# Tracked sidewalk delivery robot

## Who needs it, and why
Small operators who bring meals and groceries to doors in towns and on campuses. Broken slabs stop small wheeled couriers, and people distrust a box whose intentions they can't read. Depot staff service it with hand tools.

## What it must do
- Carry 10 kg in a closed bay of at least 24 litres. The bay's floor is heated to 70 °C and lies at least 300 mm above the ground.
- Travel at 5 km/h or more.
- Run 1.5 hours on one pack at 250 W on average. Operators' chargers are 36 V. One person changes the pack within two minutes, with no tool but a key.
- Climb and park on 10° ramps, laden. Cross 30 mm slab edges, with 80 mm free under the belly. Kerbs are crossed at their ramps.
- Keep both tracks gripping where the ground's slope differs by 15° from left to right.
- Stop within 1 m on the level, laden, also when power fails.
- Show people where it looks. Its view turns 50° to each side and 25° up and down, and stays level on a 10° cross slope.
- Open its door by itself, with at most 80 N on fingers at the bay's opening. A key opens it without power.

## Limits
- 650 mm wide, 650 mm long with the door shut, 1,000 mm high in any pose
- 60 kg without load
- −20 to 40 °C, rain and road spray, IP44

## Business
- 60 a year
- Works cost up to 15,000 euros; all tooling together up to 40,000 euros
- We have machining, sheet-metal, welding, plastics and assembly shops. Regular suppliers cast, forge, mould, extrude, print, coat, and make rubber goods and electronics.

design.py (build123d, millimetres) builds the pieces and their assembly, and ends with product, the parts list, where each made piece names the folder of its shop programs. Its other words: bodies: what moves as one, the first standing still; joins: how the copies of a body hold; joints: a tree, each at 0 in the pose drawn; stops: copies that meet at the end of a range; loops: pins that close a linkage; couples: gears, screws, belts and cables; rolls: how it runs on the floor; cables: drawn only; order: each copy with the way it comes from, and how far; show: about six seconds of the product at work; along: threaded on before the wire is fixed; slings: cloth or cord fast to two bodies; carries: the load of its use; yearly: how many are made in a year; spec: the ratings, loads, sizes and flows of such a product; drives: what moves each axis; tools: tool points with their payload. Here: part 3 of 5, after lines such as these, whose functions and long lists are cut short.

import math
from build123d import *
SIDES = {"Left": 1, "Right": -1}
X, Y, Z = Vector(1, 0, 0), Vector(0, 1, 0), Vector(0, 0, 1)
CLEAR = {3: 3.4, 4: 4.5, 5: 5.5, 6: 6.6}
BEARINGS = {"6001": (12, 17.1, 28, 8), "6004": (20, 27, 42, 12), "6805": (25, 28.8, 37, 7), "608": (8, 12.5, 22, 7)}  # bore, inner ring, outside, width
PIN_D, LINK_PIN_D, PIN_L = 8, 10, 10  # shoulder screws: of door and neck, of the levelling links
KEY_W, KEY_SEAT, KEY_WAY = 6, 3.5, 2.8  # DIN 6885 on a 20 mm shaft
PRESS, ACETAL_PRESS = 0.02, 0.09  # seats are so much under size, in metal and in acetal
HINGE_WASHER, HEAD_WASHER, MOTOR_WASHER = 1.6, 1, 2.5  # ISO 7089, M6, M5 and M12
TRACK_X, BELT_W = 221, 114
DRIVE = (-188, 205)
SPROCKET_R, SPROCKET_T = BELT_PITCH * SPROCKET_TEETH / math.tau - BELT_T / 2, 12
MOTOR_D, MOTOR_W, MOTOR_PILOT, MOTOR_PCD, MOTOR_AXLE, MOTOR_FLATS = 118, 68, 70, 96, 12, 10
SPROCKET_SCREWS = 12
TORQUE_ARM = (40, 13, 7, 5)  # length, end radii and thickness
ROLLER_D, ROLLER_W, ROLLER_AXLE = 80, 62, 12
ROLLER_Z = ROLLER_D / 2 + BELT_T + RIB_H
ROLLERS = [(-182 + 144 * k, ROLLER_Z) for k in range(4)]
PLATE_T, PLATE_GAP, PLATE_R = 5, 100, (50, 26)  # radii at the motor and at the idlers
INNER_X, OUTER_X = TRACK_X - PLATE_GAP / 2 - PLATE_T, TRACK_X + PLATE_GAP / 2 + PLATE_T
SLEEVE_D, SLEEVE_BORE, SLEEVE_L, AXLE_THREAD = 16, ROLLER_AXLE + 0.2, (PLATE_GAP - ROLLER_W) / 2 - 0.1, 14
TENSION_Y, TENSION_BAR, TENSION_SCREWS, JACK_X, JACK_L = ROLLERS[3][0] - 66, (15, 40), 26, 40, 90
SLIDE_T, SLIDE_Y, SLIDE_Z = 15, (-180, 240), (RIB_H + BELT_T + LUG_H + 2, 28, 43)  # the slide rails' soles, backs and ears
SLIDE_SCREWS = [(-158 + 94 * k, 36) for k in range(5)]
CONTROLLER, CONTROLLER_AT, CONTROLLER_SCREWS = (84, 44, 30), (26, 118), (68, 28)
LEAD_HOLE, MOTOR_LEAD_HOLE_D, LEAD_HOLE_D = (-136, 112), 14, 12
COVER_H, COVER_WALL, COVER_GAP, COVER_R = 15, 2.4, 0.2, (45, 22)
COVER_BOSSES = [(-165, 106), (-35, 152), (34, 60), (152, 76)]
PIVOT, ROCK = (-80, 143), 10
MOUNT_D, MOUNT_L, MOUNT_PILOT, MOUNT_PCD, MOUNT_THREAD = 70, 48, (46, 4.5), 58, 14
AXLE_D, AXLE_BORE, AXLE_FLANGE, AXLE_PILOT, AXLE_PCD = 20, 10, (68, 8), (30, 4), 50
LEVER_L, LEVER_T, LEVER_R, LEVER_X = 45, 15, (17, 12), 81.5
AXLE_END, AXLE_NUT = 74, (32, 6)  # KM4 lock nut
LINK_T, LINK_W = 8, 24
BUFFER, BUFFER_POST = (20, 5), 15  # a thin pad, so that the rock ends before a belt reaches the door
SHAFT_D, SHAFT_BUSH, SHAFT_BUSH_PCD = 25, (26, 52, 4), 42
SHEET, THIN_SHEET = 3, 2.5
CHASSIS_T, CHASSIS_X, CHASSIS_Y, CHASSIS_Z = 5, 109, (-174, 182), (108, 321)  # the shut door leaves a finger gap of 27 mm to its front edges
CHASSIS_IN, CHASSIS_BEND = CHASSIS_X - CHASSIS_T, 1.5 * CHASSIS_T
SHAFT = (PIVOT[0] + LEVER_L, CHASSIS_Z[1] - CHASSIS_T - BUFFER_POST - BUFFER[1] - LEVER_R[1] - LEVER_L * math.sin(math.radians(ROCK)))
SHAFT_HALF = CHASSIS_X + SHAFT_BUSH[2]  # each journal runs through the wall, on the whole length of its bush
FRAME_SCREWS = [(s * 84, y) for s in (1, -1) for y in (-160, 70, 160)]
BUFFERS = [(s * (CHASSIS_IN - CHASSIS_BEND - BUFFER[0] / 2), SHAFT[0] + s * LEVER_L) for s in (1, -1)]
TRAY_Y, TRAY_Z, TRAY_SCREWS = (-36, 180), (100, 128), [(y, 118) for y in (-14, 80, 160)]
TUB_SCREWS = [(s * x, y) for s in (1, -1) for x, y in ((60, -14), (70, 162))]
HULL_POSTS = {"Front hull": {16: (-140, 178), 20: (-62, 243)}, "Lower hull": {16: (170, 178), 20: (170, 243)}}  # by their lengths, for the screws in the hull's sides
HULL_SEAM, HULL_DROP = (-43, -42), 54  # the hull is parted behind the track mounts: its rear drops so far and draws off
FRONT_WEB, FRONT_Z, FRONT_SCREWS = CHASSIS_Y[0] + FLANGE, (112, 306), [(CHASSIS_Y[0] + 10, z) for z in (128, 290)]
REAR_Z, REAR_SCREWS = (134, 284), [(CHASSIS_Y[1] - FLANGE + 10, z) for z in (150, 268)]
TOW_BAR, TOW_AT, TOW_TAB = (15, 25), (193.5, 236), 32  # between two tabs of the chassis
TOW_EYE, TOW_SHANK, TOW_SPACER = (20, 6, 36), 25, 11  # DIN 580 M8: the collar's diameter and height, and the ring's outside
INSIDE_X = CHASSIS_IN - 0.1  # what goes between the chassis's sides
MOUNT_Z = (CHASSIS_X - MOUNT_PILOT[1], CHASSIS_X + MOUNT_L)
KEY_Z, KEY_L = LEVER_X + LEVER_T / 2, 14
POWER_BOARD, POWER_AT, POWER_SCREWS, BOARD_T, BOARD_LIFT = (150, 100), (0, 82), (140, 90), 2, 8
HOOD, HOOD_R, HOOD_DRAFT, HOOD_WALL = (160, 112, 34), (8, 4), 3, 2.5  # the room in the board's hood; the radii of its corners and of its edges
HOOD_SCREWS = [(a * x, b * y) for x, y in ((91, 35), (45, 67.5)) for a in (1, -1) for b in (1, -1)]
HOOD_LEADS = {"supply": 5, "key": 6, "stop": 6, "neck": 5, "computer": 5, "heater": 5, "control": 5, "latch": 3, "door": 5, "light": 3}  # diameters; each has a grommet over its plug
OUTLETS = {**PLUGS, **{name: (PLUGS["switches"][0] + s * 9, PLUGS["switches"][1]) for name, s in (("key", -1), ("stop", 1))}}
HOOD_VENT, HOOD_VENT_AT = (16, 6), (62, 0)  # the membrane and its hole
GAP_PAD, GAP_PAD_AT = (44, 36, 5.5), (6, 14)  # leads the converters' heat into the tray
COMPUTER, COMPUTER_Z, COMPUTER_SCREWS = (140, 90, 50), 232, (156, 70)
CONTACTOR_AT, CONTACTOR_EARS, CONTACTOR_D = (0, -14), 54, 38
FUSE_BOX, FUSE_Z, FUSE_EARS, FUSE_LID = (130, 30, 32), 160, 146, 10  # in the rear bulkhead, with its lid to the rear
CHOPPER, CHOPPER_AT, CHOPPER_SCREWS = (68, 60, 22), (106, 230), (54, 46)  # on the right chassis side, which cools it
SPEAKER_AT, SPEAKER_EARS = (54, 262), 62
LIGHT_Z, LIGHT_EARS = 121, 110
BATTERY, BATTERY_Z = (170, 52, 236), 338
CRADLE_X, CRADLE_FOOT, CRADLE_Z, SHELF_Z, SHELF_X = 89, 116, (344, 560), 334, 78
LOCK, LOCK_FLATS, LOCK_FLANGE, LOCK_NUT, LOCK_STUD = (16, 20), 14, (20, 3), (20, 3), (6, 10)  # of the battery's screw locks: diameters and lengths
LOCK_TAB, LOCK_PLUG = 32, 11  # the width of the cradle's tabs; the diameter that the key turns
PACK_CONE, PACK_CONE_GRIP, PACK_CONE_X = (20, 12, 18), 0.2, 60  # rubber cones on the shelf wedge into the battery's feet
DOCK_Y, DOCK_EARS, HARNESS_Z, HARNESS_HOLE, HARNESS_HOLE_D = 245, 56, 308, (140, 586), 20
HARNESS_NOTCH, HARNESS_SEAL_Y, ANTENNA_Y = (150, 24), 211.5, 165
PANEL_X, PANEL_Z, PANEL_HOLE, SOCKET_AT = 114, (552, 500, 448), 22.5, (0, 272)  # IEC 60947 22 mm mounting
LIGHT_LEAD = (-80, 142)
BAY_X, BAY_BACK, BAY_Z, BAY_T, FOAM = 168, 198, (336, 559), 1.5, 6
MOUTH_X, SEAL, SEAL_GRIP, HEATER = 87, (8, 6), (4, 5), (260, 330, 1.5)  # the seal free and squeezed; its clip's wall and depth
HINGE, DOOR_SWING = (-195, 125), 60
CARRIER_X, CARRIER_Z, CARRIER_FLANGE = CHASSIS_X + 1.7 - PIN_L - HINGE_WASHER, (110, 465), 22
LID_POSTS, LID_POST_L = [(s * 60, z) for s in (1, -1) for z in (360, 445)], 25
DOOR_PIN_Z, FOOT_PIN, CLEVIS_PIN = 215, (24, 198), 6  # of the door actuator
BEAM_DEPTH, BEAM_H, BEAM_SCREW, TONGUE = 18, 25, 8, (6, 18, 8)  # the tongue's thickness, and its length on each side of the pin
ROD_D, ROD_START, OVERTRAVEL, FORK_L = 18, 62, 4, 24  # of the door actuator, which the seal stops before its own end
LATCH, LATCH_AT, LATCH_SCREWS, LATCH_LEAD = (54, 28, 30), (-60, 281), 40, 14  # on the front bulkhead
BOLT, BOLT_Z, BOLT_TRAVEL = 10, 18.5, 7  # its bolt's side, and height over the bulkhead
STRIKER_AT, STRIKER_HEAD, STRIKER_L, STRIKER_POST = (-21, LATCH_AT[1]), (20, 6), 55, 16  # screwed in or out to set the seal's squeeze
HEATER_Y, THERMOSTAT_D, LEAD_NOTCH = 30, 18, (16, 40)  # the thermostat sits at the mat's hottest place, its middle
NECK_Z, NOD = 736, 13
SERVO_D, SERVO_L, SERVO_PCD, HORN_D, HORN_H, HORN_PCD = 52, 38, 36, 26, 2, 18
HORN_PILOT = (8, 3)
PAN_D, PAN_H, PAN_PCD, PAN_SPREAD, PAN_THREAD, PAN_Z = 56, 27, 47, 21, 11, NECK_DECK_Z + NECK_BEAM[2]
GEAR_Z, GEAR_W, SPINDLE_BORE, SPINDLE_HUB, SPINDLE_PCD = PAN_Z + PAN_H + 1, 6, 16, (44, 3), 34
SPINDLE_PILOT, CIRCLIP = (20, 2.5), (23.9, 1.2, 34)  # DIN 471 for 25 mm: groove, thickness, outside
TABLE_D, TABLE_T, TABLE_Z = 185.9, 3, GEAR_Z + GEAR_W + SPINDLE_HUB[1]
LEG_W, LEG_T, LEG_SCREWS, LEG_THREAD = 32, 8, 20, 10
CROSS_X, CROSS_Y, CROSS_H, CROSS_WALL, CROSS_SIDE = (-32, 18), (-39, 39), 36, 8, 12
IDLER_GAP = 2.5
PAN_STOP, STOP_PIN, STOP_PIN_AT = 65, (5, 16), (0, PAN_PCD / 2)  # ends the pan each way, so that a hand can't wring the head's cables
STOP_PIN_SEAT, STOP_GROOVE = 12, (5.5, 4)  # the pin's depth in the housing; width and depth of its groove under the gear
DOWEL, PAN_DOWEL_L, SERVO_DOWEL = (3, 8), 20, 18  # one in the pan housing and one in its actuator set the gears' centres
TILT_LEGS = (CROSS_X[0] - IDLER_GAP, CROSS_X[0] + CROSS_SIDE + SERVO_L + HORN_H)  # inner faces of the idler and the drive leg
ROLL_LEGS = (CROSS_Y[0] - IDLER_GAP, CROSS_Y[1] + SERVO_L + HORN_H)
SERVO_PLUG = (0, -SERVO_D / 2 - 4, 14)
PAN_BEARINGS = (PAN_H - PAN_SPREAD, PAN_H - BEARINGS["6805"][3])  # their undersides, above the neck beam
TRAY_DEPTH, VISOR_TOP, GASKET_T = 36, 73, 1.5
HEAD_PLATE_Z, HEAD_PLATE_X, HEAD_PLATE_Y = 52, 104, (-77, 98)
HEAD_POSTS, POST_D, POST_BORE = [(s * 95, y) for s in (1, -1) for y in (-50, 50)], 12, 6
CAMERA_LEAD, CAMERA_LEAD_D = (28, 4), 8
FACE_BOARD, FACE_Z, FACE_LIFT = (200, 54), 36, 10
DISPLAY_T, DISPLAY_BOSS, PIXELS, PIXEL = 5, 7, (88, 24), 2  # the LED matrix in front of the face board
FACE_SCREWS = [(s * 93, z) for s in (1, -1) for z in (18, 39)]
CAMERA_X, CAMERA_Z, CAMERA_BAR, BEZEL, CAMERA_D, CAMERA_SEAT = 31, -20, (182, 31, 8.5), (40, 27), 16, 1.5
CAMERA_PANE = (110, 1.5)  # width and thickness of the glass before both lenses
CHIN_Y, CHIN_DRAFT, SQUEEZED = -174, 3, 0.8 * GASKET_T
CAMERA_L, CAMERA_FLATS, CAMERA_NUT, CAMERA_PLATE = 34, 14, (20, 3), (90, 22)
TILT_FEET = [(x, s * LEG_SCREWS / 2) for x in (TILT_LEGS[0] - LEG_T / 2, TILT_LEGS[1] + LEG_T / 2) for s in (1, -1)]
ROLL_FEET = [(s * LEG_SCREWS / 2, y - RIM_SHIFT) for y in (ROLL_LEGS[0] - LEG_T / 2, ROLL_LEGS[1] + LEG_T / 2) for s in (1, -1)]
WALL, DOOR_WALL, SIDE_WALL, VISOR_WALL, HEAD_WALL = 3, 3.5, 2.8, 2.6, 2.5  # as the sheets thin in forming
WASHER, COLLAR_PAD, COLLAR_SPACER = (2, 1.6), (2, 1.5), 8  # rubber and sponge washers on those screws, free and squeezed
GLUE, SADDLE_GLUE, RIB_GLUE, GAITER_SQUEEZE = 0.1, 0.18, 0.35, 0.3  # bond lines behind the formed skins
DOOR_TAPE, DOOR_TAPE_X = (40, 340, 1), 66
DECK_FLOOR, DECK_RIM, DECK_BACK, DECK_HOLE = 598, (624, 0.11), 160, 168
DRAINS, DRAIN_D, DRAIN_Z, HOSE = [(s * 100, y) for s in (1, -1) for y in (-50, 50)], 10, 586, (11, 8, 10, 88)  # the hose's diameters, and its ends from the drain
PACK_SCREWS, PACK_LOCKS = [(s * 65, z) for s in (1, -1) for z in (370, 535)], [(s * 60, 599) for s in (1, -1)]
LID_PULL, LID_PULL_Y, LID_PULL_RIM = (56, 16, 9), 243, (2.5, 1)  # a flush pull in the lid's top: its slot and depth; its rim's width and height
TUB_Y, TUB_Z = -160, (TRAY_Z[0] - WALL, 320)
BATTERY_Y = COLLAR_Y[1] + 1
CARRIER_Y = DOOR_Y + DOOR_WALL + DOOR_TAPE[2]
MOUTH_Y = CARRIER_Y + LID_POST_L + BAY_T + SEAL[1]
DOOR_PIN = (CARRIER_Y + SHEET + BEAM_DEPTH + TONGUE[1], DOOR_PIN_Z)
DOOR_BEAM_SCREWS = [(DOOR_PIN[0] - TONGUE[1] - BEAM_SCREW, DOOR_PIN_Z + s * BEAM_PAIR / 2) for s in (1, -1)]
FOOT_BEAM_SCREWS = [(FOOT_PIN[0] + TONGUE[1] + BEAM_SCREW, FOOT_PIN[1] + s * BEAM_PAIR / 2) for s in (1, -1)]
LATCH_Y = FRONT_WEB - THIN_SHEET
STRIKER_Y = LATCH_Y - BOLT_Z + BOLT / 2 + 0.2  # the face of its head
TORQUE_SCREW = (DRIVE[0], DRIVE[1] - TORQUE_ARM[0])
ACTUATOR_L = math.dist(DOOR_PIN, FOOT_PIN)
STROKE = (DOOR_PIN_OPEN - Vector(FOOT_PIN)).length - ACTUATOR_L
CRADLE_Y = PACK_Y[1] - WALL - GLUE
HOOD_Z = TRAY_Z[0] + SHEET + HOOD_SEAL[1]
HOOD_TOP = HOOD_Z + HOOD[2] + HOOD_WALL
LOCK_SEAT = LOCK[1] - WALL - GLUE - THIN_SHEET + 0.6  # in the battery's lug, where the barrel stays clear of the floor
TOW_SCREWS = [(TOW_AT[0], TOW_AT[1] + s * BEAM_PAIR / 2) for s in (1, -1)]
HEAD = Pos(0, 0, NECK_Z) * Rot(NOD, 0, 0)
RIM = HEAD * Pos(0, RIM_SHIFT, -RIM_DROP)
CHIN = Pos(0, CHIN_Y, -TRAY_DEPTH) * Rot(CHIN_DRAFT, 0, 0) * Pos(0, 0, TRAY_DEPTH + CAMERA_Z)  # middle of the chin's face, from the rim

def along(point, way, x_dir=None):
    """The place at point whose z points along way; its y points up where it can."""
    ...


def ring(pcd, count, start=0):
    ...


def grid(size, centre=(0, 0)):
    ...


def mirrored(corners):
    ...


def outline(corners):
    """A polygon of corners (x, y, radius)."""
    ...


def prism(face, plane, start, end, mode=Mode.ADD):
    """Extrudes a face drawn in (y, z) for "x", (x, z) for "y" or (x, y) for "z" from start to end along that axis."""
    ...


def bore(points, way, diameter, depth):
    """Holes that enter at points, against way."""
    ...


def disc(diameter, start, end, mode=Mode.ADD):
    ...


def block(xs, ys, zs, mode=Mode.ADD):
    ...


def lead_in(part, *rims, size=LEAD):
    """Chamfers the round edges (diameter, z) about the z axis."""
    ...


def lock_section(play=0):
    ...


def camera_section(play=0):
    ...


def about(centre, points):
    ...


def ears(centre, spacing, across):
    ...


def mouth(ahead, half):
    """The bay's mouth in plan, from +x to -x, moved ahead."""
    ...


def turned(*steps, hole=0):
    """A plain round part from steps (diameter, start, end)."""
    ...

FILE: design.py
def cone(grip=0):
    foot, tip, high = PACK_CONE
    with BuildPart() as part:
        Cone(foot / 2 - grip, tip / 2 - grip, high + 5 * grip, align=(Align.CENTER, Align.CENTER, Align.MIN))
    return part.part


def make_battery_cone():
    with BuildPart() as part:
        add(cone())
        disc(5, -10, 0)
    return part.part


def make_battery():
    """Stands on two feet with conical sockets; two lugs on top take the locks' studs and carry the handle."""
    wide, thick, high = BATTERY
    top, face, (lug_x, lug_z), socket = BATTERY_Z + high, CRADLE_Y - THIN_SHEET, PACK_LOCKS[0], cone(PACK_CONE_GRIP)
    with BuildPart() as part:
        block((-wide / 2, wide / 2), (BATTERY_Y, BATTERY_Y + thick), (BATTERY_Z, top))
        fillet(part.edges().filter_by(Axis.Z), 6)
        for s in (1, -1):
            block((s * PACK_CONE_X - 14, s * PACK_CONE_X + 14), (BATTERY_Y + 8, BATTERY_Y + thick - 4), (SHELF_Z, BATTERY_Z))
            add(Pos(s * PACK_CONE_X, DOCK_Y, SHELF_Z) * socket, mode=Mode.SUBTRACT)
            block((s * lug_x - 14, s * lug_x + 14), (DOCK_Y - 8, face), (top, lug_z + 14))
        for diameter, depth in ((LOCK_NUT[0] + 0.6, 1), (LOCK[0] + 0.5, LOCK_SEAT), (LOCK_STUD[0], LOCK_SEAT + LOCK_STUD[1] + 2)):
            bore([(x, face, z) for x, z in PACK_LOCKS], Y, diameter, depth)
        block((14 - lug_x, lug_x - 14), (DOCK_Y - 5, DOCK_Y + 5), (lug_z, lug_z + 10))
        bore([(0, DOCK_Y, BATTERY_Z)], -Z, 20.2, 14)
        with Locations((0, DOCK_Y, BATTERY_Z)):
            Cone(13, 10, 3, align=(Align.CENTER, Align.CENTER, Align.MIN), mode=Mode.SUBTRACT)
    return part.part


def make_lock_housing():
    """z = 0 lies on the lid."""
    barrel = lock_section()
    with BuildPart() as part:
        disc(LOCK_FLANGE[0], 0, LOCK_FLANGE[1])
        lead_in(part, LOCK_FLANGE, size=1)
        extrude(barrel, -LOCK[1])
        disc(LOCK_PLUG, 3 - LOCK[1], LOCK_FLANGE[1], Mode.SUBTRACT)
        disc(LOCK_STUD[0] + 0.2, -LOCK[1], 0, Mode.SUBTRACT)
    return part.part


def make_lock_spindle():
    """Only its key turns it; its shoulder draws the battery's lug and the lid against the cradle's tab."""
    with BuildPart() as part:
        add(turned((LOCK_PLUG - 0.1, 3 - LOCK[1], LOCK_FLANGE[1]), (LOCK_STUD[0], -LOCK[1] - LOCK_STUD[1], 3 - LOCK[1])))
        block((-1, 1), (-4, 4), (0, LOCK_FLANGE[1]), Mode.SUBTRACT)
    return part.part


def make_lid_pull():
    """z = 0 lies on the lid."""
    (length, wide, deep), (rim, high) = LID_PULL, LID_PULL_RIM
    with BuildPart() as part:
        for grow, low, top, mode in ((rim, GLUE, high, Mode.ADD), (-0.6, -deep, GLUE, Mode.ADD), (-2, 1.5 - deep, high, Mode.SUBTRACT)):
            with BuildSketch(Plane.XY.offset(low)):
                SlotOverall(length + 2 * grow, wide + 2 * grow)
            extrude(amount=top - low, mode=mode)
    return part.part


def make_camera_pane():
    with BuildPart() as part:
        Box(CAMERA_PANE[0], CAMERA_BAR[1], CAMERA_PANE[1], align=(Align.CENTER, Align.CENTER, Align.MIN))
    return part.part


def make_battery_dock():
    """z = 0 lies under the shelf."""
    with BuildPart() as part:
        block((-35, 35), (-12, 12), (-36, 0))
        disc(20, 0, 18)
        lead_in(part, (20, 18), size=4)
        bore([(*p, 0) for p in ears((0, 0), DOCK_EARS, True)], Z, 4, 10)
    return part.part


def make_stop_button():
    return turned((30, 5, 13), (27, 0, 2), (20, 2, 5), (22, -34, 0))


def make_bay_socket():
    return turned((27, 0, 3), (18, 3, 16), (22, -20, 0))

def make_charge_socket():
    return turned((27, 0, 3), (24, 3, 6), (22, -34, 0))


def make_thumb_screw():
    return turned((20, 0, 4), (5, -12, 0))


def make_key_switch():
    with BuildPart() as part:
        add(turned((27, 0, 3), (22, -34, 0)))
        block((-1, 1), (-5, 5), (0.5, 3), Mode.SUBTRACT)
    return part.part


def make_heater():
    with BuildPart() as part:
        block((-HEATER[0] / 2, HEATER[0] / 2), (-HEATER[1] / 2, HEATER[1] / 2), (-HEATER[2], 0))
        disc(THERMOSTAT_D, -HEATER[2] - FOAM, 0)
    return part.part


def make_door_tape():
    with BuildPart() as part:
        Box(*DOOR_TAPE, align=(Align.CENTER, Align.CENTER, Align.MIN))
    return part.part


def make_door_seal():
    """Clips over the sheet edges of the bay's mouth; a hollow section, drawn solid"""
    (low, top), (wall, grip) = BAY_Z, SEAL_GRIP
    band = lambda front, back: outline([(*p, 0) for p in mouth(front, BAY_X + wall) + mouth(back, BAY_X + wall)[::-1]])
    room = lambda inset, mode: block((inset - BAY_X, BAY_X - inset), (MOUTH_Y - 20, 0), (low + inset, top - inset), mode)
    section, gripped = band(SEAL[0], -grip), band(0, -grip - 1)
    with BuildPart() as groove:
        prism(gripped, "z", low, top)
        room(0, Mode.INTERSECT)
        room(BAY_T, Mode.SUBTRACT)
    with BuildPart() as part:
        prism(section, "z", low - wall, top + wall)
        room(BAY_T + wall, Mode.SUBTRACT)
        add(groove.part, mode=Mode.SUBTRACT)
    return part.part


def fork(pin, way):
    """The slot and pin hole at one end of the door actuator."""
    block((-TONGUE[0] / 2 - 0.5, TONGUE[0] / 2 + 0.5), (-10, 10), (pin - way * 10, pin + way * (FORK_L - 2)), Mode.SUBTRACT)
    bore([(10, 0, pin)], X, CLEVIS_PIN + 0.05, 20)


def make_actuator_case():
    """Its foot pin is the x axis, and it pushes along z."""
    with BuildPart() as part:
        add(turned((ROD_D, -8, FORK_L), (28, FORK_L, 170)))
        with BuildSketch(Plane.XY.offset(FORK_L)):
            with Locations((0, 17)):
                SlotCenterToCenter(34, 36, rotation=90)
        extrude(amount=28)
        with Locations((0, 34, FORK_L + 28)):
            Cylinder(16, 62, align=(Align.CENTER, Align.CENTER, Align.MIN))
        disc(ROD_D + 4.1, ROD_START - OVERTRAVEL, ROD_START + 14 + STROKE, Mode.SUBTRACT)
        disc(ROD_D + 0.1, ROD_START, 170, Mode.SUBTRACT)
        fork(0, 1)
    return part.part


def make_actuator_rod():
    with BuildPart() as part:
        add(turned((ROD_D, ROD_START, ACTUATOR_L + 8), (ROD_D + 4, ROD_START, ROD_START + 14)))
        fork(ACTUATOR_L, -1)
    return part.part


def make_servo_case():
    with BuildPart() as part:
        disc(SERVO_D, 0, SERVO_L)
        lead_in(part, (SERVO_D, 0), (SERVO_D, SERVO_L), size=1)
        block((-9, 9), (SERVO_PLUG[1], 0), (SERVO_PLUG[2] - 6, SERVO_PLUG[2] + 6))
        disc(HORN_D + 6.1, SERVO_L - 12, SERVO_L - 6, Mode.SUBTRACT)
        disc(HORN_D + 0.1, SERVO_L - 6, SERVO_L, Mode.SUBTRACT)
        bore([(*p, 0) for p in ring(SERVO_PCD, 4, 45)], -Z, 3, 7)
        bore([(SERVO_DOWEL, 0, 0)], -Z, DOWEL[0] + PRESS, DOWEL[1])
    return part.part


def make_servo_output(pilot=False):
    top = SERVO_L + HORN_H
    with BuildPart() as part:
        add(turned((HORN_D + 6, SERVO_L - 11.95, SERVO_L - 6.05), (HORN_D, SERVO_L - 6.05, top)))
        if pilot:
            disc(HORN_PILOT[0] - 0.03, top, top + HORN_PILOT[1])
        bore([(*p, top) for p in ring(HORN_PCD, 4, 45)], Z, 3, 7)
    return part.part


def make_camera():
    barrel = camera_section()
    with BuildPart() as part:
        add(turned((25, 0, 2), (19, 2, 3.5)))
        extrude(barrel, -CAMERA_L)
        disc(13, 1.5, 3.5, Mode.SUBTRACT)
    return part.part


def make_display():
    """z = 0 lies on the face board."""
    screws, front = [(x, z - FACE_Z) for x, z in FACE_SCREWS], DISPLAY_BOSS + DISPLAY_T
    with BuildPart() as part:
        with BuildSketch(Plane.XY.offset(DISPLAY_BOSS)):
            RectangleRounded(*FACE_BOARD, 3)
        extrude(amount=DISPLAY_T)
        with Locations(*screws):
            disc(7, 0, DISPLAY_BOSS)
        with Locations((0, 0, front)):
            Box(PIXELS[0] * PIXEL, PIXELS[1] * PIXEL, 1.6)
        bore([(*p, front) for p in screws], Z, CLEAR[3], front)
    return part.part


def make_drain():
    """An elbow under the deck's floor, with its barb toward +x; z = 0 is the floor."""
    drop = DRAIN_Z - DECK_FLOOR
    with BuildPart() as part:
        add(turned((DRAIN_D - 0.2, -WALL - GLUE, 0), (18, -WALL - GLUE - 1.5, -WALL - GLUE), (HOSE[0], drop - HOSE[0] / 2, -WALL - GLUE - 1.5)))
        with Locations(along((0, 0, drop), X)):
            disc(HOSE[0], 0, HOSE[2])
            disc(HOSE[1] + 0.05, HOSE[2], HOSE[2] + 14)
            disc(HOSE[1] - 2, 0, HOSE[2] + 14, Mode.SUBTRACT)
        disc(DRAIN_D - 2.5, drop - 3, 0, Mode.SUBTRACT)
    return part.part


def make_camera_lens():
    with BuildPart() as part:
        with Locations((0, 0, -5)):
            Sphere(10)
        disc(13, 1.5, 6, Mode.INTERSECT)
    return part.part


# ---------------------------------------------------------------- where the pieces stand, and how they go together
PLACES, BODIES, JOINS, JOINTS, LOOPS, COUPLES, DRIVES = {}, {"torso": []}, [], [], [], [], []
HERE = Location()
LOCKED, PATCHED, CAP_PATCHED = "Screw with thread lock", "Screw with lock patch", "Cap screw with lock patch"  # a nylon patch where thread lock would crack plastics


def place(piece, body, *locations):
    """Sets copies of a piece on a body, and gives their names."""
    before = PLACES.setdefault(piece, [])
    copies = [f"{piece}-{len(before) + k + 1}" for k in range(len(locations) or 1)]
    before += locations or [HERE]
    BODIES.setdefault(body, []).extend(copies)
    return copies


def joined(copies, host, how):
    JOINS.extend([copy, host[0], how] for copy in copies)
    return copies


def turn(frame, way):
    return (frame * Pos(way)).position - frame.position


def put(copies, way=None, travel=40):
    return {"put": copies, "from": way, "travel": travel} if way else {"put": copies}


def led(copies, *path):
    return {"put": copies, "path": path}


def group(name, *steps):
    return {"group": name, "steps": steps}


def screwed(size, length, body, points, way, frame=HERE, kind=LOCKED):
    """The step that drives screws; their heads bear at points and look along way."""
    return put(place(f"{kind} M{size}x{length}", body, *(frame * along(p, way) for p in points)), turn(frame, way), length + 6)


def pressed(piece, host, body, points, way, frame=HERE, back=1):
    """The step that presses self-clinching parts into a sheet."""
    copies = place(piece, body, *(frame * along(p, way) for p in points))
    return put(joined(copies, host, "press"), turn(frame, way) * back, 8 if back > 0 else 32)


def in_both_walls(step, x, places, facing=1):
    return [step([(s * x, *p) for p in places], s * facing * X) for s in SIDES.values()]


def wall_nuts(size, host, x, places):
    return in_both_walls(lambda points, way: pressed(f"Clinch nut M{size}", host, "torso", points, way), x, places, -1)


def wall_screws(size, length, x, places):
    return in_both_walls(lambda points, way: screwed(size, length, "torso", points, way), x, places)


def bearing(name, location, housing, outer_body, inner_body):
    """Both rings of a bearing that is pressed into its housing."""
    return place(f"Bearing {name} inner ring", inner_body, location) + joined(place(f"Bearing {name} outer ring", outer_body, location), housing, "press")


def bonded(name, skin_copy, body, points, way, frame=HERE):
    """The step that bonds bosses behind a skin; their free faces lie at points."""
    return put(joined(place(name, body, *(frame * along(p, way) for p in points)), skin_copy, "glue"), -turn(frame, way), 90)


def hinge(name, on, moves, at, axis, **more):
    JOINTS.append({"name": name, "type": "hinge", "on": on, "moves": moves, "at": Vector(at), "axis": axis, **more})


def roller_steps(hand, number, centre, drive, belt):
    """One roller on its axle, built aside."""
    frame_body, body, half, width = f"{hand} track", f"{hand} roller {number}", ROLLER_W / 2, BEARINGS["6001"][3]
    roller, out = place("Roller", body, centre), turn(centre, Z)
    hinge(body, frame_body, body, centre.position, X)
    COUPLES.append({"follows": body, "drive": f"{hand} drive", "between": roller + drive, "belt": belt[0]})
    ends = [(centre, out), (centre * Rot(180, 0, 0), -out)]
    return group(body, put(roller),
                 *(put(bearing("6001", end * Pos(0, 0, half - width), roller, body, frame_body), way) for end, way in ends),
                 put(place("Roller axle", frame_body, centre), out, 100),
                 *(put(place("Roller sleeve", frame_body, end * Pos(0, 0, half)), way) for end, way in ends))


def track_steps(name, s):
    """One track unit, built on its inner plate."""
    hand, out = name.lower(), s * X
    body, wheel = f"{hand} track", f"{hand} drive"
    at = lambda x, places: [(s * x, *p) for p in places]
    motor, inboard = along((s * TRACK_X, *DRIVE), out), along((s * TRACK_X, *DRIVE), -out)
    hinge(f"{hand} rock", "torso", body, (s * INNER_X, *PIVOT), X, range=[-ROCK, ROCK], holds_by="load")
    hinge(wheel, body, wheel, motor.position, X)
    stator, shell = place("Hub motor stator", body, motor), place("Hub motor shell", wheel, motor)
    DRIVES.append({"joint": wheel, "by": stator + shell, "rated": 11, "peak": 28, "speed": 1260, "brake": True})  # the brakes stop it at 0.4 g (it tips at 0.6) and hold it laden on 18 degrees
    sprockets = place("Sprocket", wheel, *(end * Pos(0, 0, MOTOR_W / 2) for end in (motor, inboard)))
    belt = place("Track belt", body, Pos(s * TRACK_X, 0, 0))
    cover = place(f"{name} track cover", body, Pos(s * (OUTER_X + COVER_GAP), 0, 0))
    plate_screws = ROLLERS + ears((TENSION_Y, ROLLER_Z), TENSION_SCREWS, False)
    jacks = lambda y: [along((s * TRACK_X + k * JACK_X, y, ROLLER_Z), -Y) for k in (1, -1)]
    rail = lambda x, way: put(place("Slide rail", body, Pos(s * x, 0, 0)), way)
    on_axle = lambda piece, x, way: put(place(piece, body, along((s * x, *DRIVE), way)), way)
    torque_arm = lambda x, way: [on_axle("Torque arm", x, way), screwed(5, 10, body, [Vector(s * x, *TORQUE_SCREW) + way * TORQUE_ARM[3]], way)]
    axle = place("Pivot axle", body, pivot_frame(s))
    rollers = [roller_steps(hand, k + 1, along((s * TRACK_X, *p), out), [sprockets[k % 2]], belt) for k, p in enumerate(ROLLERS)]
    return [
        group(f"{hand} motor", put(stator + shell), put(sprockets[:1], out, 60), put(sprockets[1:], -out, 60),
              *(screwed(5, 20, wheel, [(*p, MOTOR_W / 2 + SPROCKET_T) for p in ring(MOTOR_PCD, SPROCKET_SCREWS)], Z, end) for end in (motor, inboard))),
        *rollers,
        group(f"{hand} tensioner", put(place("Tension bar", body, Pos(s * TRACK_X, TENSION_Y, ROLLER_Z))),
              put(place("Jack nut", body, *jacks(TENSION_Y - TENSION_BAR[0] / 2)), -Y),
              put(place("Jack screw", body, *jacks(ROLLERS[-1][0] - SLEEVE_D / 2 - JACK_L)), -Y, JACK_L + 6)),
        group(f"{hand} cover", put(cover), bonded("Cover boss", cover, body, at(OUTER_X, COVER_BOSSES), out)),
        group(f"{hand} outer plate", put(place("Outer track plate", body, Pos(s * (OUTER_X - PLATE_T / 2), 0, 0))),
              rail(OUTER_X - PLATE_T - SLIDE_T / 2, -out), screwed(5, 16, body, at(OUTER_X, SLIDE_SCREWS), out, kind=PATCHED)),
        group(body,
              put(place("Inner track plate", body, Pos(s * (INNER_X + PLATE_T / 2), 0, 0))),
              put(place("Track grommet", body, along((s * INNER_X, *LEAD_HOLE), out)), out),
              rail(INNER_X + PLATE_T + SLIDE_T / 2, out), screwed(5, 16, body, at(INNER_X, SLIDE_SCREWS), -out, kind=PATCHED),
              put(axle, -out),
              *(put(joined(place("Axle cable bush", body, along((s * x, *PIVOT), way)), axle, "press"), way) for x, way in ((AXLE_END, -out), (INNER_X + AXLE_PILOT[1], out))),
              screwed(6, 12, body, at(INNER_X + PLATE_T, about(PIVOT, ring(AXLE_PCD, 6))), out),
              put(place("Track controller", body, along((s * (INNER_X + PLATE_T), *CONTROLLER_AT), out)), out),
              screwed(4, 12, body, at(INNER_X, grid(CONTROLLER_SCREWS, CONTROLLER_AT)), -out),
              put([f"@{hand} motor"], out, 150),
              *torque_arm(INNER_X, -out), on_axle("Motor washer", INNER_X - TORQUE_ARM[3], -out), on_axle("Motor nut with thread lock", INNER_X - TORQUE_ARM[3] - MOTOR_WASHER, -out),
              *(put(["@" + roller["group"]], out, 110) for roller in rollers),
              put([f"@{hand} tensioner"], Z, 220),
              screwed(6, 16, body, at(INNER_X, plate_screws), -out),
              put(belt, out, 130),  # with the rear roller run in, its inner lugs clear all rollers; it is drawn tensioned
              put(place("Plate spacer", body, *(along(p, out) for p in at(INNER_X + PLATE_T, COVER_BOSSES))), out, 110),
              put([f"@{hand} outer plate"], out),
              screwed(6, 16, body, at(OUTER_X, plate_screws), out),
              *torque_arm(OUTER_X, out), on_axle("Thin motor nut with thread lock", OUTER_X + TORQUE_ARM[3], out),
              put([f"@{hand} cover"], out),
              screwed(5, 120, body, at(INNER_X, COVER_BOSSES), -out, kind=CAP_PATCHED)),  # backed off by 10 mm, they free the cover
    ]


def pivot_frame(s):
    return along((0, *PIVOT), s * X, Y)


def linkage_steps():
    """The cross shaft with its opposed levers. A link goes down to each track's lever, so the torso keeps the mean angle of the tracks."""
    shaft = along((0, *SHAFT), X, Y)
    hinge("levelling", "torso", "cross shaft", shaft.position, X, range=[-ROCK, ROCK], holds_by="load")
    steps = [put(place("Cross shaft", "cross shaft", shaft))]
    for s in SIDES.values():
        top = along((0, *SHAFT), s * X, s * Y)
        steps += [put(place("Key", "cross shaft", top * Pos(AXLE_D / 2 - KEY_SEAT, 0, KEY_Z)), s * Y), put(place("Lever", "cross shaft", top * Pos(0, 0, LEVER_X)), s * X)]
    return group("linkage", *steps)


def mount_steps(name, s):
    """A mount with its bearings, and the steps that screw it to a chassis side."""
    hand, out, frame = name.lower(), s * X, pivot_frame(s)
    body, width, housing = f"{hand} track", BEARINGS["6004"][3], place("Track mount", "torso", frame)
    mount = group(f"{hand} mount", put(housing), put(bearing("6004", frame * Pos(0, 0, MOUNT_Z[0]), housing, "torso", body), -out),
                  put(place("Bearing spacer", body, frame * Pos(0, 0, MOUNT_Z[0] + width)), out, 50),
                  put(bearing("6004", frame * Pos(0, 0, MOUNT_Z[1] - width), housing, "torso", body), out))
    return mount, [put([f"@{hand} mount"], out), screwed(5, 16, "torso", [(s * CHASSIS_IN, *p) for p in about(PIVOT, ring(MOUNT_PCD, 4, 45))], -out)]


def pivot_steps(name, s):
    """A track unit slides into its mount; spacer, lever, nut and link follow through the open top of the chassis."""
    hand, out, frame, link_x = name.lower(), s * X, pivot_frame(s), LEVER_X - 1.2
    track, body, inside = f"{hand} track", f"{hand} link", (-out * 34, -Y * 26, Z * 260)
    pins = [Vector(0, PIVOT[0] + LEVER_L, PIVOT[1]), Vector(0, SHAFT[0] + s * LEVER_L, SHAFT[1])]
    hinge(body, track, body, pins[0] + out * link_x, X, range=[-ROCK - 5, ROCK + 5])
    LOOPS.append({"between": [body, "cross shaft"], "at": pins[1] + out * link_x, "axis": X})
    link = place("Levelling link", body, along(pins[0] + out * (link_x - LINK_T), out, pins[1] - pins[0]))
    pin = lambda k, on, *path: led(place("Link pin", on, along(pins[k] + out * (LEVER_X - PIN_L), -out)), *path)
    return [
        put([f"@{track}"], out, 110),
        led(place("Lever spacer", track, frame * Pos(0, 0, LEVER_X + LEVER_T)), -out * 40, Z * 260),
        led(place("Lever", track, frame * Pos(0, 0, LEVER_X)), *inside),
        led(place("Key", track, frame * Pos(AXLE_D / 2 - KEY_SEAT, 0, KEY_Z)), *inside),
        led(place("Axle nut", track, frame * Pos(0, 0, LEVER_X - AXLE_NUT[1])), *inside),
        group(body, put(link), put(joined(place("Link bush", body, *(along(p + out * link_x, out) for p in pins)), link, "press"), out)),
        led([f"@{body}"], -out * 16, (pins[1] - pins[0]) * 1.6), pin(0, track, *inside), pin(1, "cross shaft", -out * 34, Z * 120),
    ]


UNLATCHED = {"door latch": BOLT_TRAVEL}
ACTUATOR = along((0, *FOOT_PIN), Vector(0, *DOOR_PIN) - Vector(0, *FOOT_PIN), X)


def clevis_steps(body, pin, *way_out):
    at = Vector(0, *pin)
    return [led(place("Clevis pin", body, along(at + X * ROD_D / 2, X)), X * 26, *way_out),
            led(place("E-clip", body, along(at - X * (ROD_D / 2 + 0.32), -X)), Y * 14, -X * 12, *way_out)]


def tray_steps():
    """The electronics tray, with the power board sealed under its hood and the contactor's studs under their cap."""
    tray, hood, contactor = place("Electronics tray", "torso"), place("Board hood", "torso", Pos(*POWER_AT, HOOD_Z)), place("Contactor", "torso", Pos(*CONTACTOR_AT, TRAY_Z[0] + SHEET))
    floor, relay, level = TRAY_Z[0] + SHEET, ears(CONTACTOR_AT, CONTACTOR_EARS, True), lambda places, z: [(*p, z) for p in places]
    over_board = lambda p, z: Pos(*POWER_AT, z) * Pos(*p)
    return [
        group("board hood", put(hood), *(put(place(f"Hood grommet {d}", "torso", over_board(OUTLETS[name], HOOD_TOP - HOOD_WALL)), Z, 12) for name, d in HOOD_LEADS.items()),
              put(joined(place("Hood vent", "torso", over_board(HOOD_VENT_AT, HOOD_TOP)), hood, "glue"), Z)),
        group("electronics tray", put(tray),
              *wall_nuts(5, tray, INSIDE_X - SHEET, TRAY_SCREWS), pressed("Clinch nut M5", tray, "torso", level(TUB_SCREWS, floor), Z),
              pressed("Standoff M3x8", tray, "torso", level(grid(POWER_SCREWS, POWER_AT), TRAY_Z[0]), Z, back=-1),
              pressed("Standoff M4x6", tray, "torso", level(about(POWER_AT, HOOD_SCREWS), TRAY_Z[0]), Z, back=-1),
              pressed("Stud M4x12", tray, "torso", level(relay, TRAY_Z[0]), Z, back=-1),
              put(joined(place("Gap pad", "torso", over_board(GAP_PAD_AT, floor)), tray, "glue"), Z),
              put(place("Power board", "torso", Pos(*POWER_AT, TRAY_Z[0] + BOARD_LIFT)), Z),
              screwed(3, 8, "torso", level(grid(POWER_SCREWS, POWER_AT), TRAY_Z[0] + BOARD_LIFT + BOARD_T), Z),
              put(joined(place("Hood gasket", "torso", Pos(*POWER_AT, floor)), tray, "glue"), Z), put(["@board hood"], Z, 50),
              screwed(4, 8, "torso", level(about(POWER_AT, HOOD_SCREWS), HOOD_Z + HOOD_WALL), Z, kind=PATCHED),
              put(contactor, Z), put(place("Lock nut M4", "torso", *(Pos(*p, floor + 3) for p in relay)), Z),
              put(joined(place("Stud cap", "torso", Pos(*CONTACTOR_AT, floor)), contactor, "press"), Z)),
    ]


def chassis_steps():
    """The lower body: chassis, track mounts, cross shaft and electrics."""
    top = CHASSIS_Z[1]
    sides = {s: place(f"{name} chassis side", "torso") for name, s in SIDES.items()}
    front, rear = place("Front bulkhead", "torso"), place("Rear bulkhead", "torso")
    bush_screws = about(SHAFT, ring(SHAFT_BUSH_PCD, 3, 90))
    on_web = lambda places, y: [(x, y, z) for x, z in places]
    level = lambda places, z: [(*p, z) for p in places]
    case, rod = place("Door actuator", "actuator", ACTUATOR), place("Door actuator rod", "actuator rod", ACTUATOR)
    hinge("actuator swing", "torso", "actuator", ACTUATOR.position, X, range=[-2, 10], after=UNLATCHED)
    JOINTS.append({"name": "door actuator", "type": "slide", "on": "actuator", "moves": "actuator rod", "at": Vector(0, *DOOR_PIN), "axis": turn(ACTUATOR, Z), "range": [0, STROKE], "after": UNLATCHED})
    # The door presses with 65 N at most at the bay's floor, backs off when its potentiometer lags, and yields to a hand without power.
    DRIVES.append({"joint": "door actuator", "by": case + rod, "rated": 130, "peak": 150, "speed": 25})
    latch_at = along((LATCH_AT[0], LATCH_Y, LATCH_AT[1]), -Y)
    latch = place("Door latch", "torso", latch_at) + place("Door latch bolt", "latch bolt", latch_at)
    JOINTS.append({"name": "door latch", "type": "slide", "on": "torso", "moves": "latch bolt", "at": (latch_at * Pos(0, 0, BOLT_Z)).position, "axis": -X, "range": [0, BOLT_TRAVEL]})
    DRIVES.append({"joint": "door latch", "by": latch, "rated": 8, "peak": 15, "speed": 100})
    mounts, fuse_screws = {s: mount_steps(name, s) for name, s in SIDES.items()}, ears((0, FUSE_Z), FUSE_EARS, True)
    chopper = [put(place("Brake chopper", "torso", along((-CHASSIS_IN, *CHOPPER_AT), X)), X), screwed(4, 12, "torso", [(-CHASSIS_X, *p) for p in grid(CHOPPER_SCREWS, CHOPPER_AT)], -X)]
    return [
        linkage_steps(), *(mount for mount, _ in mounts.values()),
        group("rear bulkhead", put(rear), *wall_nuts(5, rear, INSIDE_X - THIN_SHEET, REAR_SCREWS),
              pressed("Clinch nut M4", rear, "torso", on_web(grid(COMPUTER_SCREWS, (0, COMPUTER_Z)), CHASSIS_Y[1]), Y),
              put(place("Computer", "torso", along((0, CHASSIS_Y[1] - THIN_SHEET, COMPUTER_Z), -Y)), -Y),
              screwed(4, 8, "torso", on_web(grid(COMPUTER_SCREWS, (0, COMPUTER_Z)), CHASSIS_Y[1] - THIN_SHEET - SHEET), -Y),
              pressed("Clinch nut M4", rear, "torso", on_web(fuse_screws, CHASSIS_Y[1] - THIN_SHEET), -Y),
              put(place("Fuse box", "torso", along((0, CHASSIS_Y[1], FUSE_Z), Y)), Y, 50), screwed(4, 10, "torso", on_web(fuse_screws, CHASSIS_Y[1] + SHEET), Y, kind=PATCHED)),
        group("door drive", put(place("Foot beam", "torso", Pos(0, *FOOT_PIN))), put(case + rod, -Y), *clevis_steps("actuator", FOOT_PIN)),
        *tray_steps(),
        group("front bulkhead", put(front), *wall_nuts(5, front, INSIDE_X - THIN_SHEET, FRONT_SCREWS),
              pressed("Clinch nut M4", front, "torso", on_web(ears((0, LIGHT_Z), LIGHT_EARS, True), FRONT_WEB), Y),
              put(place("Light grommet", "torso", along((LIGHT_LEAD[0], FRONT_WEB, LIGHT_LEAD[1]), -Y)), -Y),
              put(place("Bay socket", "torso", along((SOCKET_AT[0], FRONT_WEB - THIN_SHEET, SOCKET_AT[1]), -Y)), -Y),
              put(place("Panel nut", "torso", along((SOCKET_AT[0], FRONT_WEB, SOCKET_AT[1]), Y)), Y),
              put(latch, -Y), screwed(4, 8, "torso", on_web(ears(LATCH_AT, LATCH_SCREWS, True), FRONT_WEB), Y),
              put(place("Speaker", "torso", along((SPEAKER_AT[0], FRONT_WEB, SPEAKER_AT[1]), Y)), Y),
              screwed(4, 10, "torso", on_web(ears(SPEAKER_AT, SPEAKER_EARS, False), FRONT_WEB - THIN_SHEET), -Y, kind=PATCHED),
              put(place("Underbody light", "torso", along((0, FRONT_WEB - THIN_SHEET, LIGHT_Z), -Y)), -Y),
              screwed(4, 10, "torso", on_web(ears((0, LIGHT_Z), LIGHT_EARS, True), FRONT_WEB - THIN_SHEET - 3), -Y, kind=PATCHED)),
        *(group(f"{name.lower()} chassis", put(sides[s]),
                pressed("Clinch nut M5", sides[s], "torso", level([p for p in FRAME_SCREWS if p[0] * s > 0], top - CHASSIS_T), -Z),
                pressed("Clinch nut M4", sides[s], "torso", [(s * CHASSIS_IN, *p) for p in bush_screws], -s * X),
                put(place("Cross shaft bush", "torso", along((s * CHASSIS_X, *SHAFT), s * X)), s * X), screwed(4, 12, "torso", [(s * SHAFT_HALF, *p) for p in bush_screws], s * X),
                *(pressed(f"Standoff M5x{length}", sides[s], "torso", [(s * CHASSIS_IN, *p)], s * X, back=-1) for posts in HULL_POSTS.values() for length, p in posts.items()),
                put(place("Buffer post", "torso", along((*buffer, top - CHASSIS_T), -Z)), -Z), screwed(5, 12, "torso", [(*buffer, top)], Z),
                put(place("Rock buffer", "torso", Pos(*buffer, top - CHASSIS_T - BUFFER_POST)), -Z), *mounts[s][1], *chopper * (s < 0))
          for (name, s), buffer in zip(SIDES.items(), BUFFERS)),
        put(["@rear bulkhead"]), put(["@left chassis"], X), screwed(5, 10, "torso", [(CHASSIS_X, *p) for p in REAR_SCREWS], X),
        put(["@linkage"], -X), put(["@right chassis"], -X), screwed(5, 10, "torso", [(-CHASSIS_X, *p) for p in REAR_SCREWS], -X),
        put(place("Tow bar", "torso", Pos(0, *TOW_AT)), Y), *wall_screws(6, 16, CHASSIS_X, TOW_SCREWS),
        put(["@door drive"], -Z, 160), *wall_screws(6, 16, CHASSIS_X, FOOT_BEAM_SCREWS),
        put(["@electronics tray"], -Z, 160), *wall_screws(5, 10, CHASSIS_X, TRAY_SCREWS),
        led(["@front bulkhead"], -Z * 3, -Y * 70), *wall_screws(5, 10, CHASSIS_X, FRONT_SCREWS),
        *(put(joined(place("Door bush", "torso", along((s * CHASSIS_X, *HINGE), s * X)), sides[s], "press"), s * X) for s in SIDES.values()),
        put(place("Front hull", "torso"), -Y, 180), *hull_side_steps("Front hull"),
    ]


def sealed(points, way):
    """Sealing washers on a skin at points, and the places of the screws' heads on them."""
    return put(place("Sealing washer", "torso", *(along(p, way) for p in points)), way), [Vector(p) + way * WASHER[1] for p in points]


def hull_screw_steps(points, way):
    washers, heads = sealed(points, way)
    return [washers, screwed(5, 12, "torso", heads, way, kind=PATCHED)]


def hull_side_steps(name):
    return [step for s in SIDES.values() for step in hull_screw_steps([(s * (CHASSIS_IN + length + WALL + 0.3), *p) for length, p in HULL_POSTS[name].items()], s * X)]


def hull_steps():
    """The hull goes on last, and comes off with the tracks in place: behind it lie the fuses, and the screws that drop the electronics tray."""
    hull, seal = place("Lower hull", "torso"), place("Harness seal", "torso", along((0, HARNESS_SEAL_Y + FOAM, 0), -Y))
    return [group("hull", put(hull), put(joined(seal, hull, "glue"), Z)), led(["@hull"], -Z * HULL_DROP, Y * 360),
            *hull_screw_steps([(*p, TUB_Z[0]) for p in TUB_SCREWS], -Z), *hull_side_steps("Lower hull"),
            *(put(place(name, "torso", along((0, TOW_AT[0] + TOW_BAR[0] / 2 + out, TOW_AT[1]), Y)), Y) for name, out in (("Tow spacer", 0), ("Tow eye", TOW_SPACER)))]


def door_steps():
    carrier, lid, panel = place("Door carrier", "door"), place("Bay lid", "door"), place("Door panel", "door")
    tapes = place("Door tape", "door", *(along((s * DOOR_TAPE_X, CARRIER_Y, sum(CARRIER_Z) / 2), -Y) for s in (1, -1)))
    striker = lambda y: (STRIKER_AT[0], y, STRIKER_AT[1])
    hinge("door", "torso", "door", (0, *HINGE), X, range=[0, DOOR_SWING], after=UNLATCHED)
    LOOPS.append({"between": ["actuator rod", "door"], "at": Vector(0, *DOOR_PIN), "axis": X})
    return [
        group("door", put(carrier), put(place("Door beam", "door", Pos(0, *DOOR_PIN) * Rot(0, 0, 180)), Y),
              *(screwed(6, 16, "door", [(s * CARRIER_X, *p) for p in DOOR_BEAM_SCREWS], s * X) for s in SIDES.values()),
              pressed(f"Standoff M6x{STRIKER_POST}", carrier, "door", [striker(CARRIER_Y)], Y, back=-1),
              put(place("Striker nut", "door", along(striker(CARRIER_Y + STRIKER_POST), Y)), Y), put(place("Striker", "door", along(striker(STRIKER_Y), Y)), Y, 30),
              pressed("Standoff M4x25", carrier, "door", [(x, CARRIER_Y, z) for x, z in LID_POSTS], Y, back=-1),
              put(lid, Y), screwed(4, 10, "door", [(x, MOUTH_Y - SEAL[1], z) for x, z in LID_POSTS], Y),
              put(joined(joined(tapes, carrier, "glue"), panel, "glue"), -Y), put(panel, -Y, 150)),
        {**put(["@door"], -Y, 160), "aside": {"Door latch bolt-1": -X * BOLT_TRAVEL}},
        put(place("Hinge washer", "door", *(along((s * CARRIER_X, *HINGE), s * X) for s in SIDES.values())), -Z, 60),
        put(place("Hinge nut", "door", *(along((s * (CARRIER_X - SHEET), *HINGE), -s * X) for s in SIDES.values())), -Z, 60),
        *(led(place("Shoulder screw", "door", along((s * (CARRIER_X + HINGE_WASHER + PIN_L), *HINGE), s * X)), s * X * 24, -Z * 60) for s in SIDES.values()),
        *clevis_steps("actuator rod", DOOR_PIN, -Y * 8, -Z * 130),
    ]


def idler_pin(idler):
    return put(place("Shoulder screw", "gimbal", idler * Pos(0, 0, PIN_L - IDLER_GAP)), turn(idler, Z), 24)


def gimbal_steps():
    """The cross with both actuators, and the fork that carries the head."""
    pattern, horn = ring(SERVO_PCD, 4, 45), ring(HORN_PCD, 4, 45)
    tilt, roll = HEAD * along((CROSS_X[0] + CROSS_SIDE, 0, 0), X), HEAD * along((0, CROSS_Y[1], 0), Y)
    idler, driver = HEAD * along((0, ROLL_LEGS[0], 0), -Y, -X), HEAD * along((0, ROLL_LEGS[1], 0), Y, X)
    cross, leg = place("Gimbal cross", "gimbal", HEAD), place("Roll idler leg", "head", idler)
    steps = [put(cross)]
    for name, frame, moves, output, wall in (("roll", roll, "head", roll, CROSS_WALL), ("tilt", tilt, "neck", along(tilt.position, X), CROSS_SIDE)):
        servo = place("Neck actuator", "gimbal", frame) + place("Neck actuator output", moves, output)
        DRIVES.append({"joint": f"neck {name}", "by": servo, "rated": 4, "peak": 9, "speed": 150})
        steps += [put(servo, turn(HEAD, Z), 70), screwed(3, wall + 4, "gimbal", [(*p, -wall) for p in pattern], -Z, frame)]
    return [group("roll idler", put(leg), put(bearing("608", idler, leg, "head", "gimbal"), turn(idler, -Z))),
            group("gimbal", *steps, put(place("Roll drive leg", "head", driver), turn(driver, Z)), screwed(3, 12, "head", [(*p, LEG_T) for p in horn], Z, driver),
                  put(place("Idler spacer", "gimbal", idler * Pos(0, 0, -IDLER_GAP)), turn(idler, Z)), put(["@roll idler"], turn(idler, Z)), idler_pin(idler))]

def head_steps():
    """Neck and head, built up from the pan bearing."""
    up, ahead, deck = turn(RIM, Z), turn(RIM, -Y), Pos(0, 0, PAN_Z)
    # Each axis has its whole range with the head level; where they add up, the controller keeps the head off the shoulders.
    hinge("neck pan", "torso", "neck", (0, 0, NECK_Z), Z, range=[-PAN_STOP, PAN_STOP])  # the controller keeps to 60
    hinge("neck tilt", "neck", "gimbal", (0, 0, NECK_Z), X, range=[-30 - NOD, 30 - NOD])
    hinge("neck roll", "gimbal", "head", (0, 0, NECK_Z), turn(HEAD, Y), range=[-30, 30])
    housing, spindle = place("Pan housing", "torso", deck), place("Pan spindle", "neck", Pos(0, 0, GEAR_Z))
    table, gaiter = place("Turntable", "neck", Pos(0, 0, TABLE_Z)), place("Neck gaiter", "neck")
    idler, driver = along((TILT_LEGS[0], 0, NECK_Z), -X), along((TILT_LEGS[1], 0, NECK_Z), X)
    leg, tray, plate = place("Tilt idler leg", "neck", idler), place("Head tray", "head", RIM), place("Head plate", "head", RIM)
    visor, saddle = place("Visor", "head", RIM), place("Cap saddle", "head", RIM)
    eyes = lambda y, way: [RIM * CHIN * along((s * CAMERA_X, y, 0), way) for s in (1, -1)]
    pan_bearings = [bearing("6805", deck * Pos(0, 0, z), housing, "torso", "neck") for z in PAN_BEARINGS]
    joined([pair[0] for pair in pan_bearings], spindle, "press")
    bar = place("Camera bar", "head", RIM * CHIN * Pos(0, -SQUEEZED, 0))
    pane = place("Camera pane", "head", RIM * CHIN * along((0, CAMERA_PANE[1] - CAMERA_BAR[2] - SQUEEZED - GLUE, 0), -Y))
    face_y, gimbal = HEAD_PLATE_Y[0] + SHEET, gimbal_steps()
    rings, behind = bearing("608", idler, leg, "neck", "gimbal"), turn(RIM * CHIN, Y)
    cameras = zip(place("Camera", "head", *eyes(-CAMERA_SEAT - SQUEEZED, -Y)), place("Camera lens", "head", *eyes(-CAMERA_SEAT - SQUEEZED, -Y)))
    return [
        *gimbal,
        group("tilt fork", put(table), put(leg + place("Tilt drive leg", "neck", driver), Z), screwed(4, 10, "neck", [(*p, TABLE_Z) for p in TILT_FEET], -Z),
              put(rings, X, 20)),
        group("head tray", put(tray), put(place("Camera gasket", "head", RIM * CHIN * along((0, 0, 0), -Y)), ahead),
              put(bar, ahead), *(put(list(pair), turn(RIM * CHIN, -Y), 50) for pair in cameras),
              put(place("Camera nut", "head", *eyes(HEAD_WALL, Y)), behind), put(place("Camera plate", "head", RIM * CHIN * along((0, HEAD_WALL + CAMERA_NUT[1], 0), Y)), behind),
              put(place("Camera nut", "head", *eyes(HEAD_WALL + CAMERA_NUT[1] + SHEET, Y)), behind), put(joined(pane, bar, "glue"), -behind),
              put(joined(place("Visor gasket", "head", RIM), tray, "glue"), up)),
        group("head plate", put(plate), pressed("Standoff M3x10", plate, "head", [(x, face_y, z) for x, z in FACE_SCREWS], -Y, RIM, -1),
              put(joined(place("Face mask", "head", RIM * along((0, HEAD_PLATE_Y[0], 0), -Y)), plate, "glue"), ahead),
              put(place("Camera grommet", "head", *(RIM * along((x, HEAD_PLATE_Y[0], z), -Y) for x, z in mirrored([CAMERA_LEAD]))), ahead),
              put(place("Face board", "head", RIM * along((0, face_y - FACE_LIFT, FACE_Z), -Y)), ahead),
              put(place("Face display", "head", RIM * along((0, face_y - FACE_LIFT - BOARD_T, FACE_Z), -Y)), ahead),
              screwed(3, 20, "head", [(x, face_y - FACE_LIFT - BOARD_T - DISPLAY_BOSS - DISPLAY_T, z) for x, z in FACE_SCREWS], -Y, RIM, PATCHED)),
        group("visor", put(visor), bonded("Visor boss", visor, "head", [(*p, HEAD_PLATE_Z + SHEET) for p in HEAD_POSTS], Z, RIM),
              put(joined(saddle, visor, "glue"), up), put(joined(place("Head cap", "head", RIM), saddle, "glue"), up, 120)),
        # The spindle is pressed in while the lower seat is empty, so that a tube backs the upper bearing's inner ring.
        # The lower bearing follows, pressed on both rings at once, with the spindle on the anvil and a slotted 1 mm shim between gear and housing.
        group("head", put(housing), put(joined(place("Pan stop pin", "torso", deck * Pos(*STOP_PIN_AT, PAN_H - STOP_PIN_SEAT)), housing, "press"), Z, 20),
              put(pan_bearings[1], Z), put(spindle, Z), put(pan_bearings[0], -Z),
              put(joined(place("Circlip", "neck", deck * Pos(0, 0, PAN_BEARINGS[0] - CIRCLIP[1])), spindle, "snap"), -Z),
              put(["@tilt fork"], Z), screwed(4, 8, "neck", [(*p, TABLE_Z + TABLE_T) for p in ring(SPINDLE_PCD, 4, 45)], Z),
              put(joined(place("Cable bush", "neck", Pos(0, 0, TABLE_Z + SPINDLE_PILOT[1])), spindle, "press"), Z, 16),
              put(joined(joined(gaiter, table, "glue"), tray, "glue"), Z, 160), put(["@head tray"], Z, 120), put(["@gimbal"], Z, 110),
              screwed(3, 12, "neck", [(*p, LEG_T) for p in ring(HORN_PCD, 4, 45)], Z, driver),
              put(place("Idler spacer", "gimbal", idler * Pos(0, 0, -IDLER_GAP)), Z), idler_pin(idler),
              put(place("Head post", "head", *(RIM * Pos(*p, HEAD_WALL - TRAY_DEPTH) for p in HEAD_POSTS)), up, 100),
              put(["@head plate"], up, 80), screwed(4, 10, "head", [(*p, HEAD_PLATE_Z + SHEET) for p in ROLL_FEET], Z, RIM),
              put(["@visor"], up, 110), put(place("Head washer", "head", *(RIM * Pos(*p, -TRAY_DEPTH - HEAD_WASHER) for p in HEAD_POSTS)), -up, 8),
              screwed(5, 100, "head", [(*p, -TRAY_DEPTH - HEAD_WASHER) for p in HEAD_POSTS], -Z, RIM, CAP_PATCHED)),
    ]


def drain_steps(at, deck):
    """A drain in the deck's floor, and its hose out through the deck's skirt to the gap between frame and side panel."""
    out = X if at[0] > 0 else -X
    drain = place("Deck drain", "torso", along((*at, DECK_FLOOR), Z, out))
    return [put(joined(drain, deck, "glue"), -Z), put(joined(place("Drain hose", "torso", along((*at, DRAIN_Z), out)), drain, "press"), out, 90)]
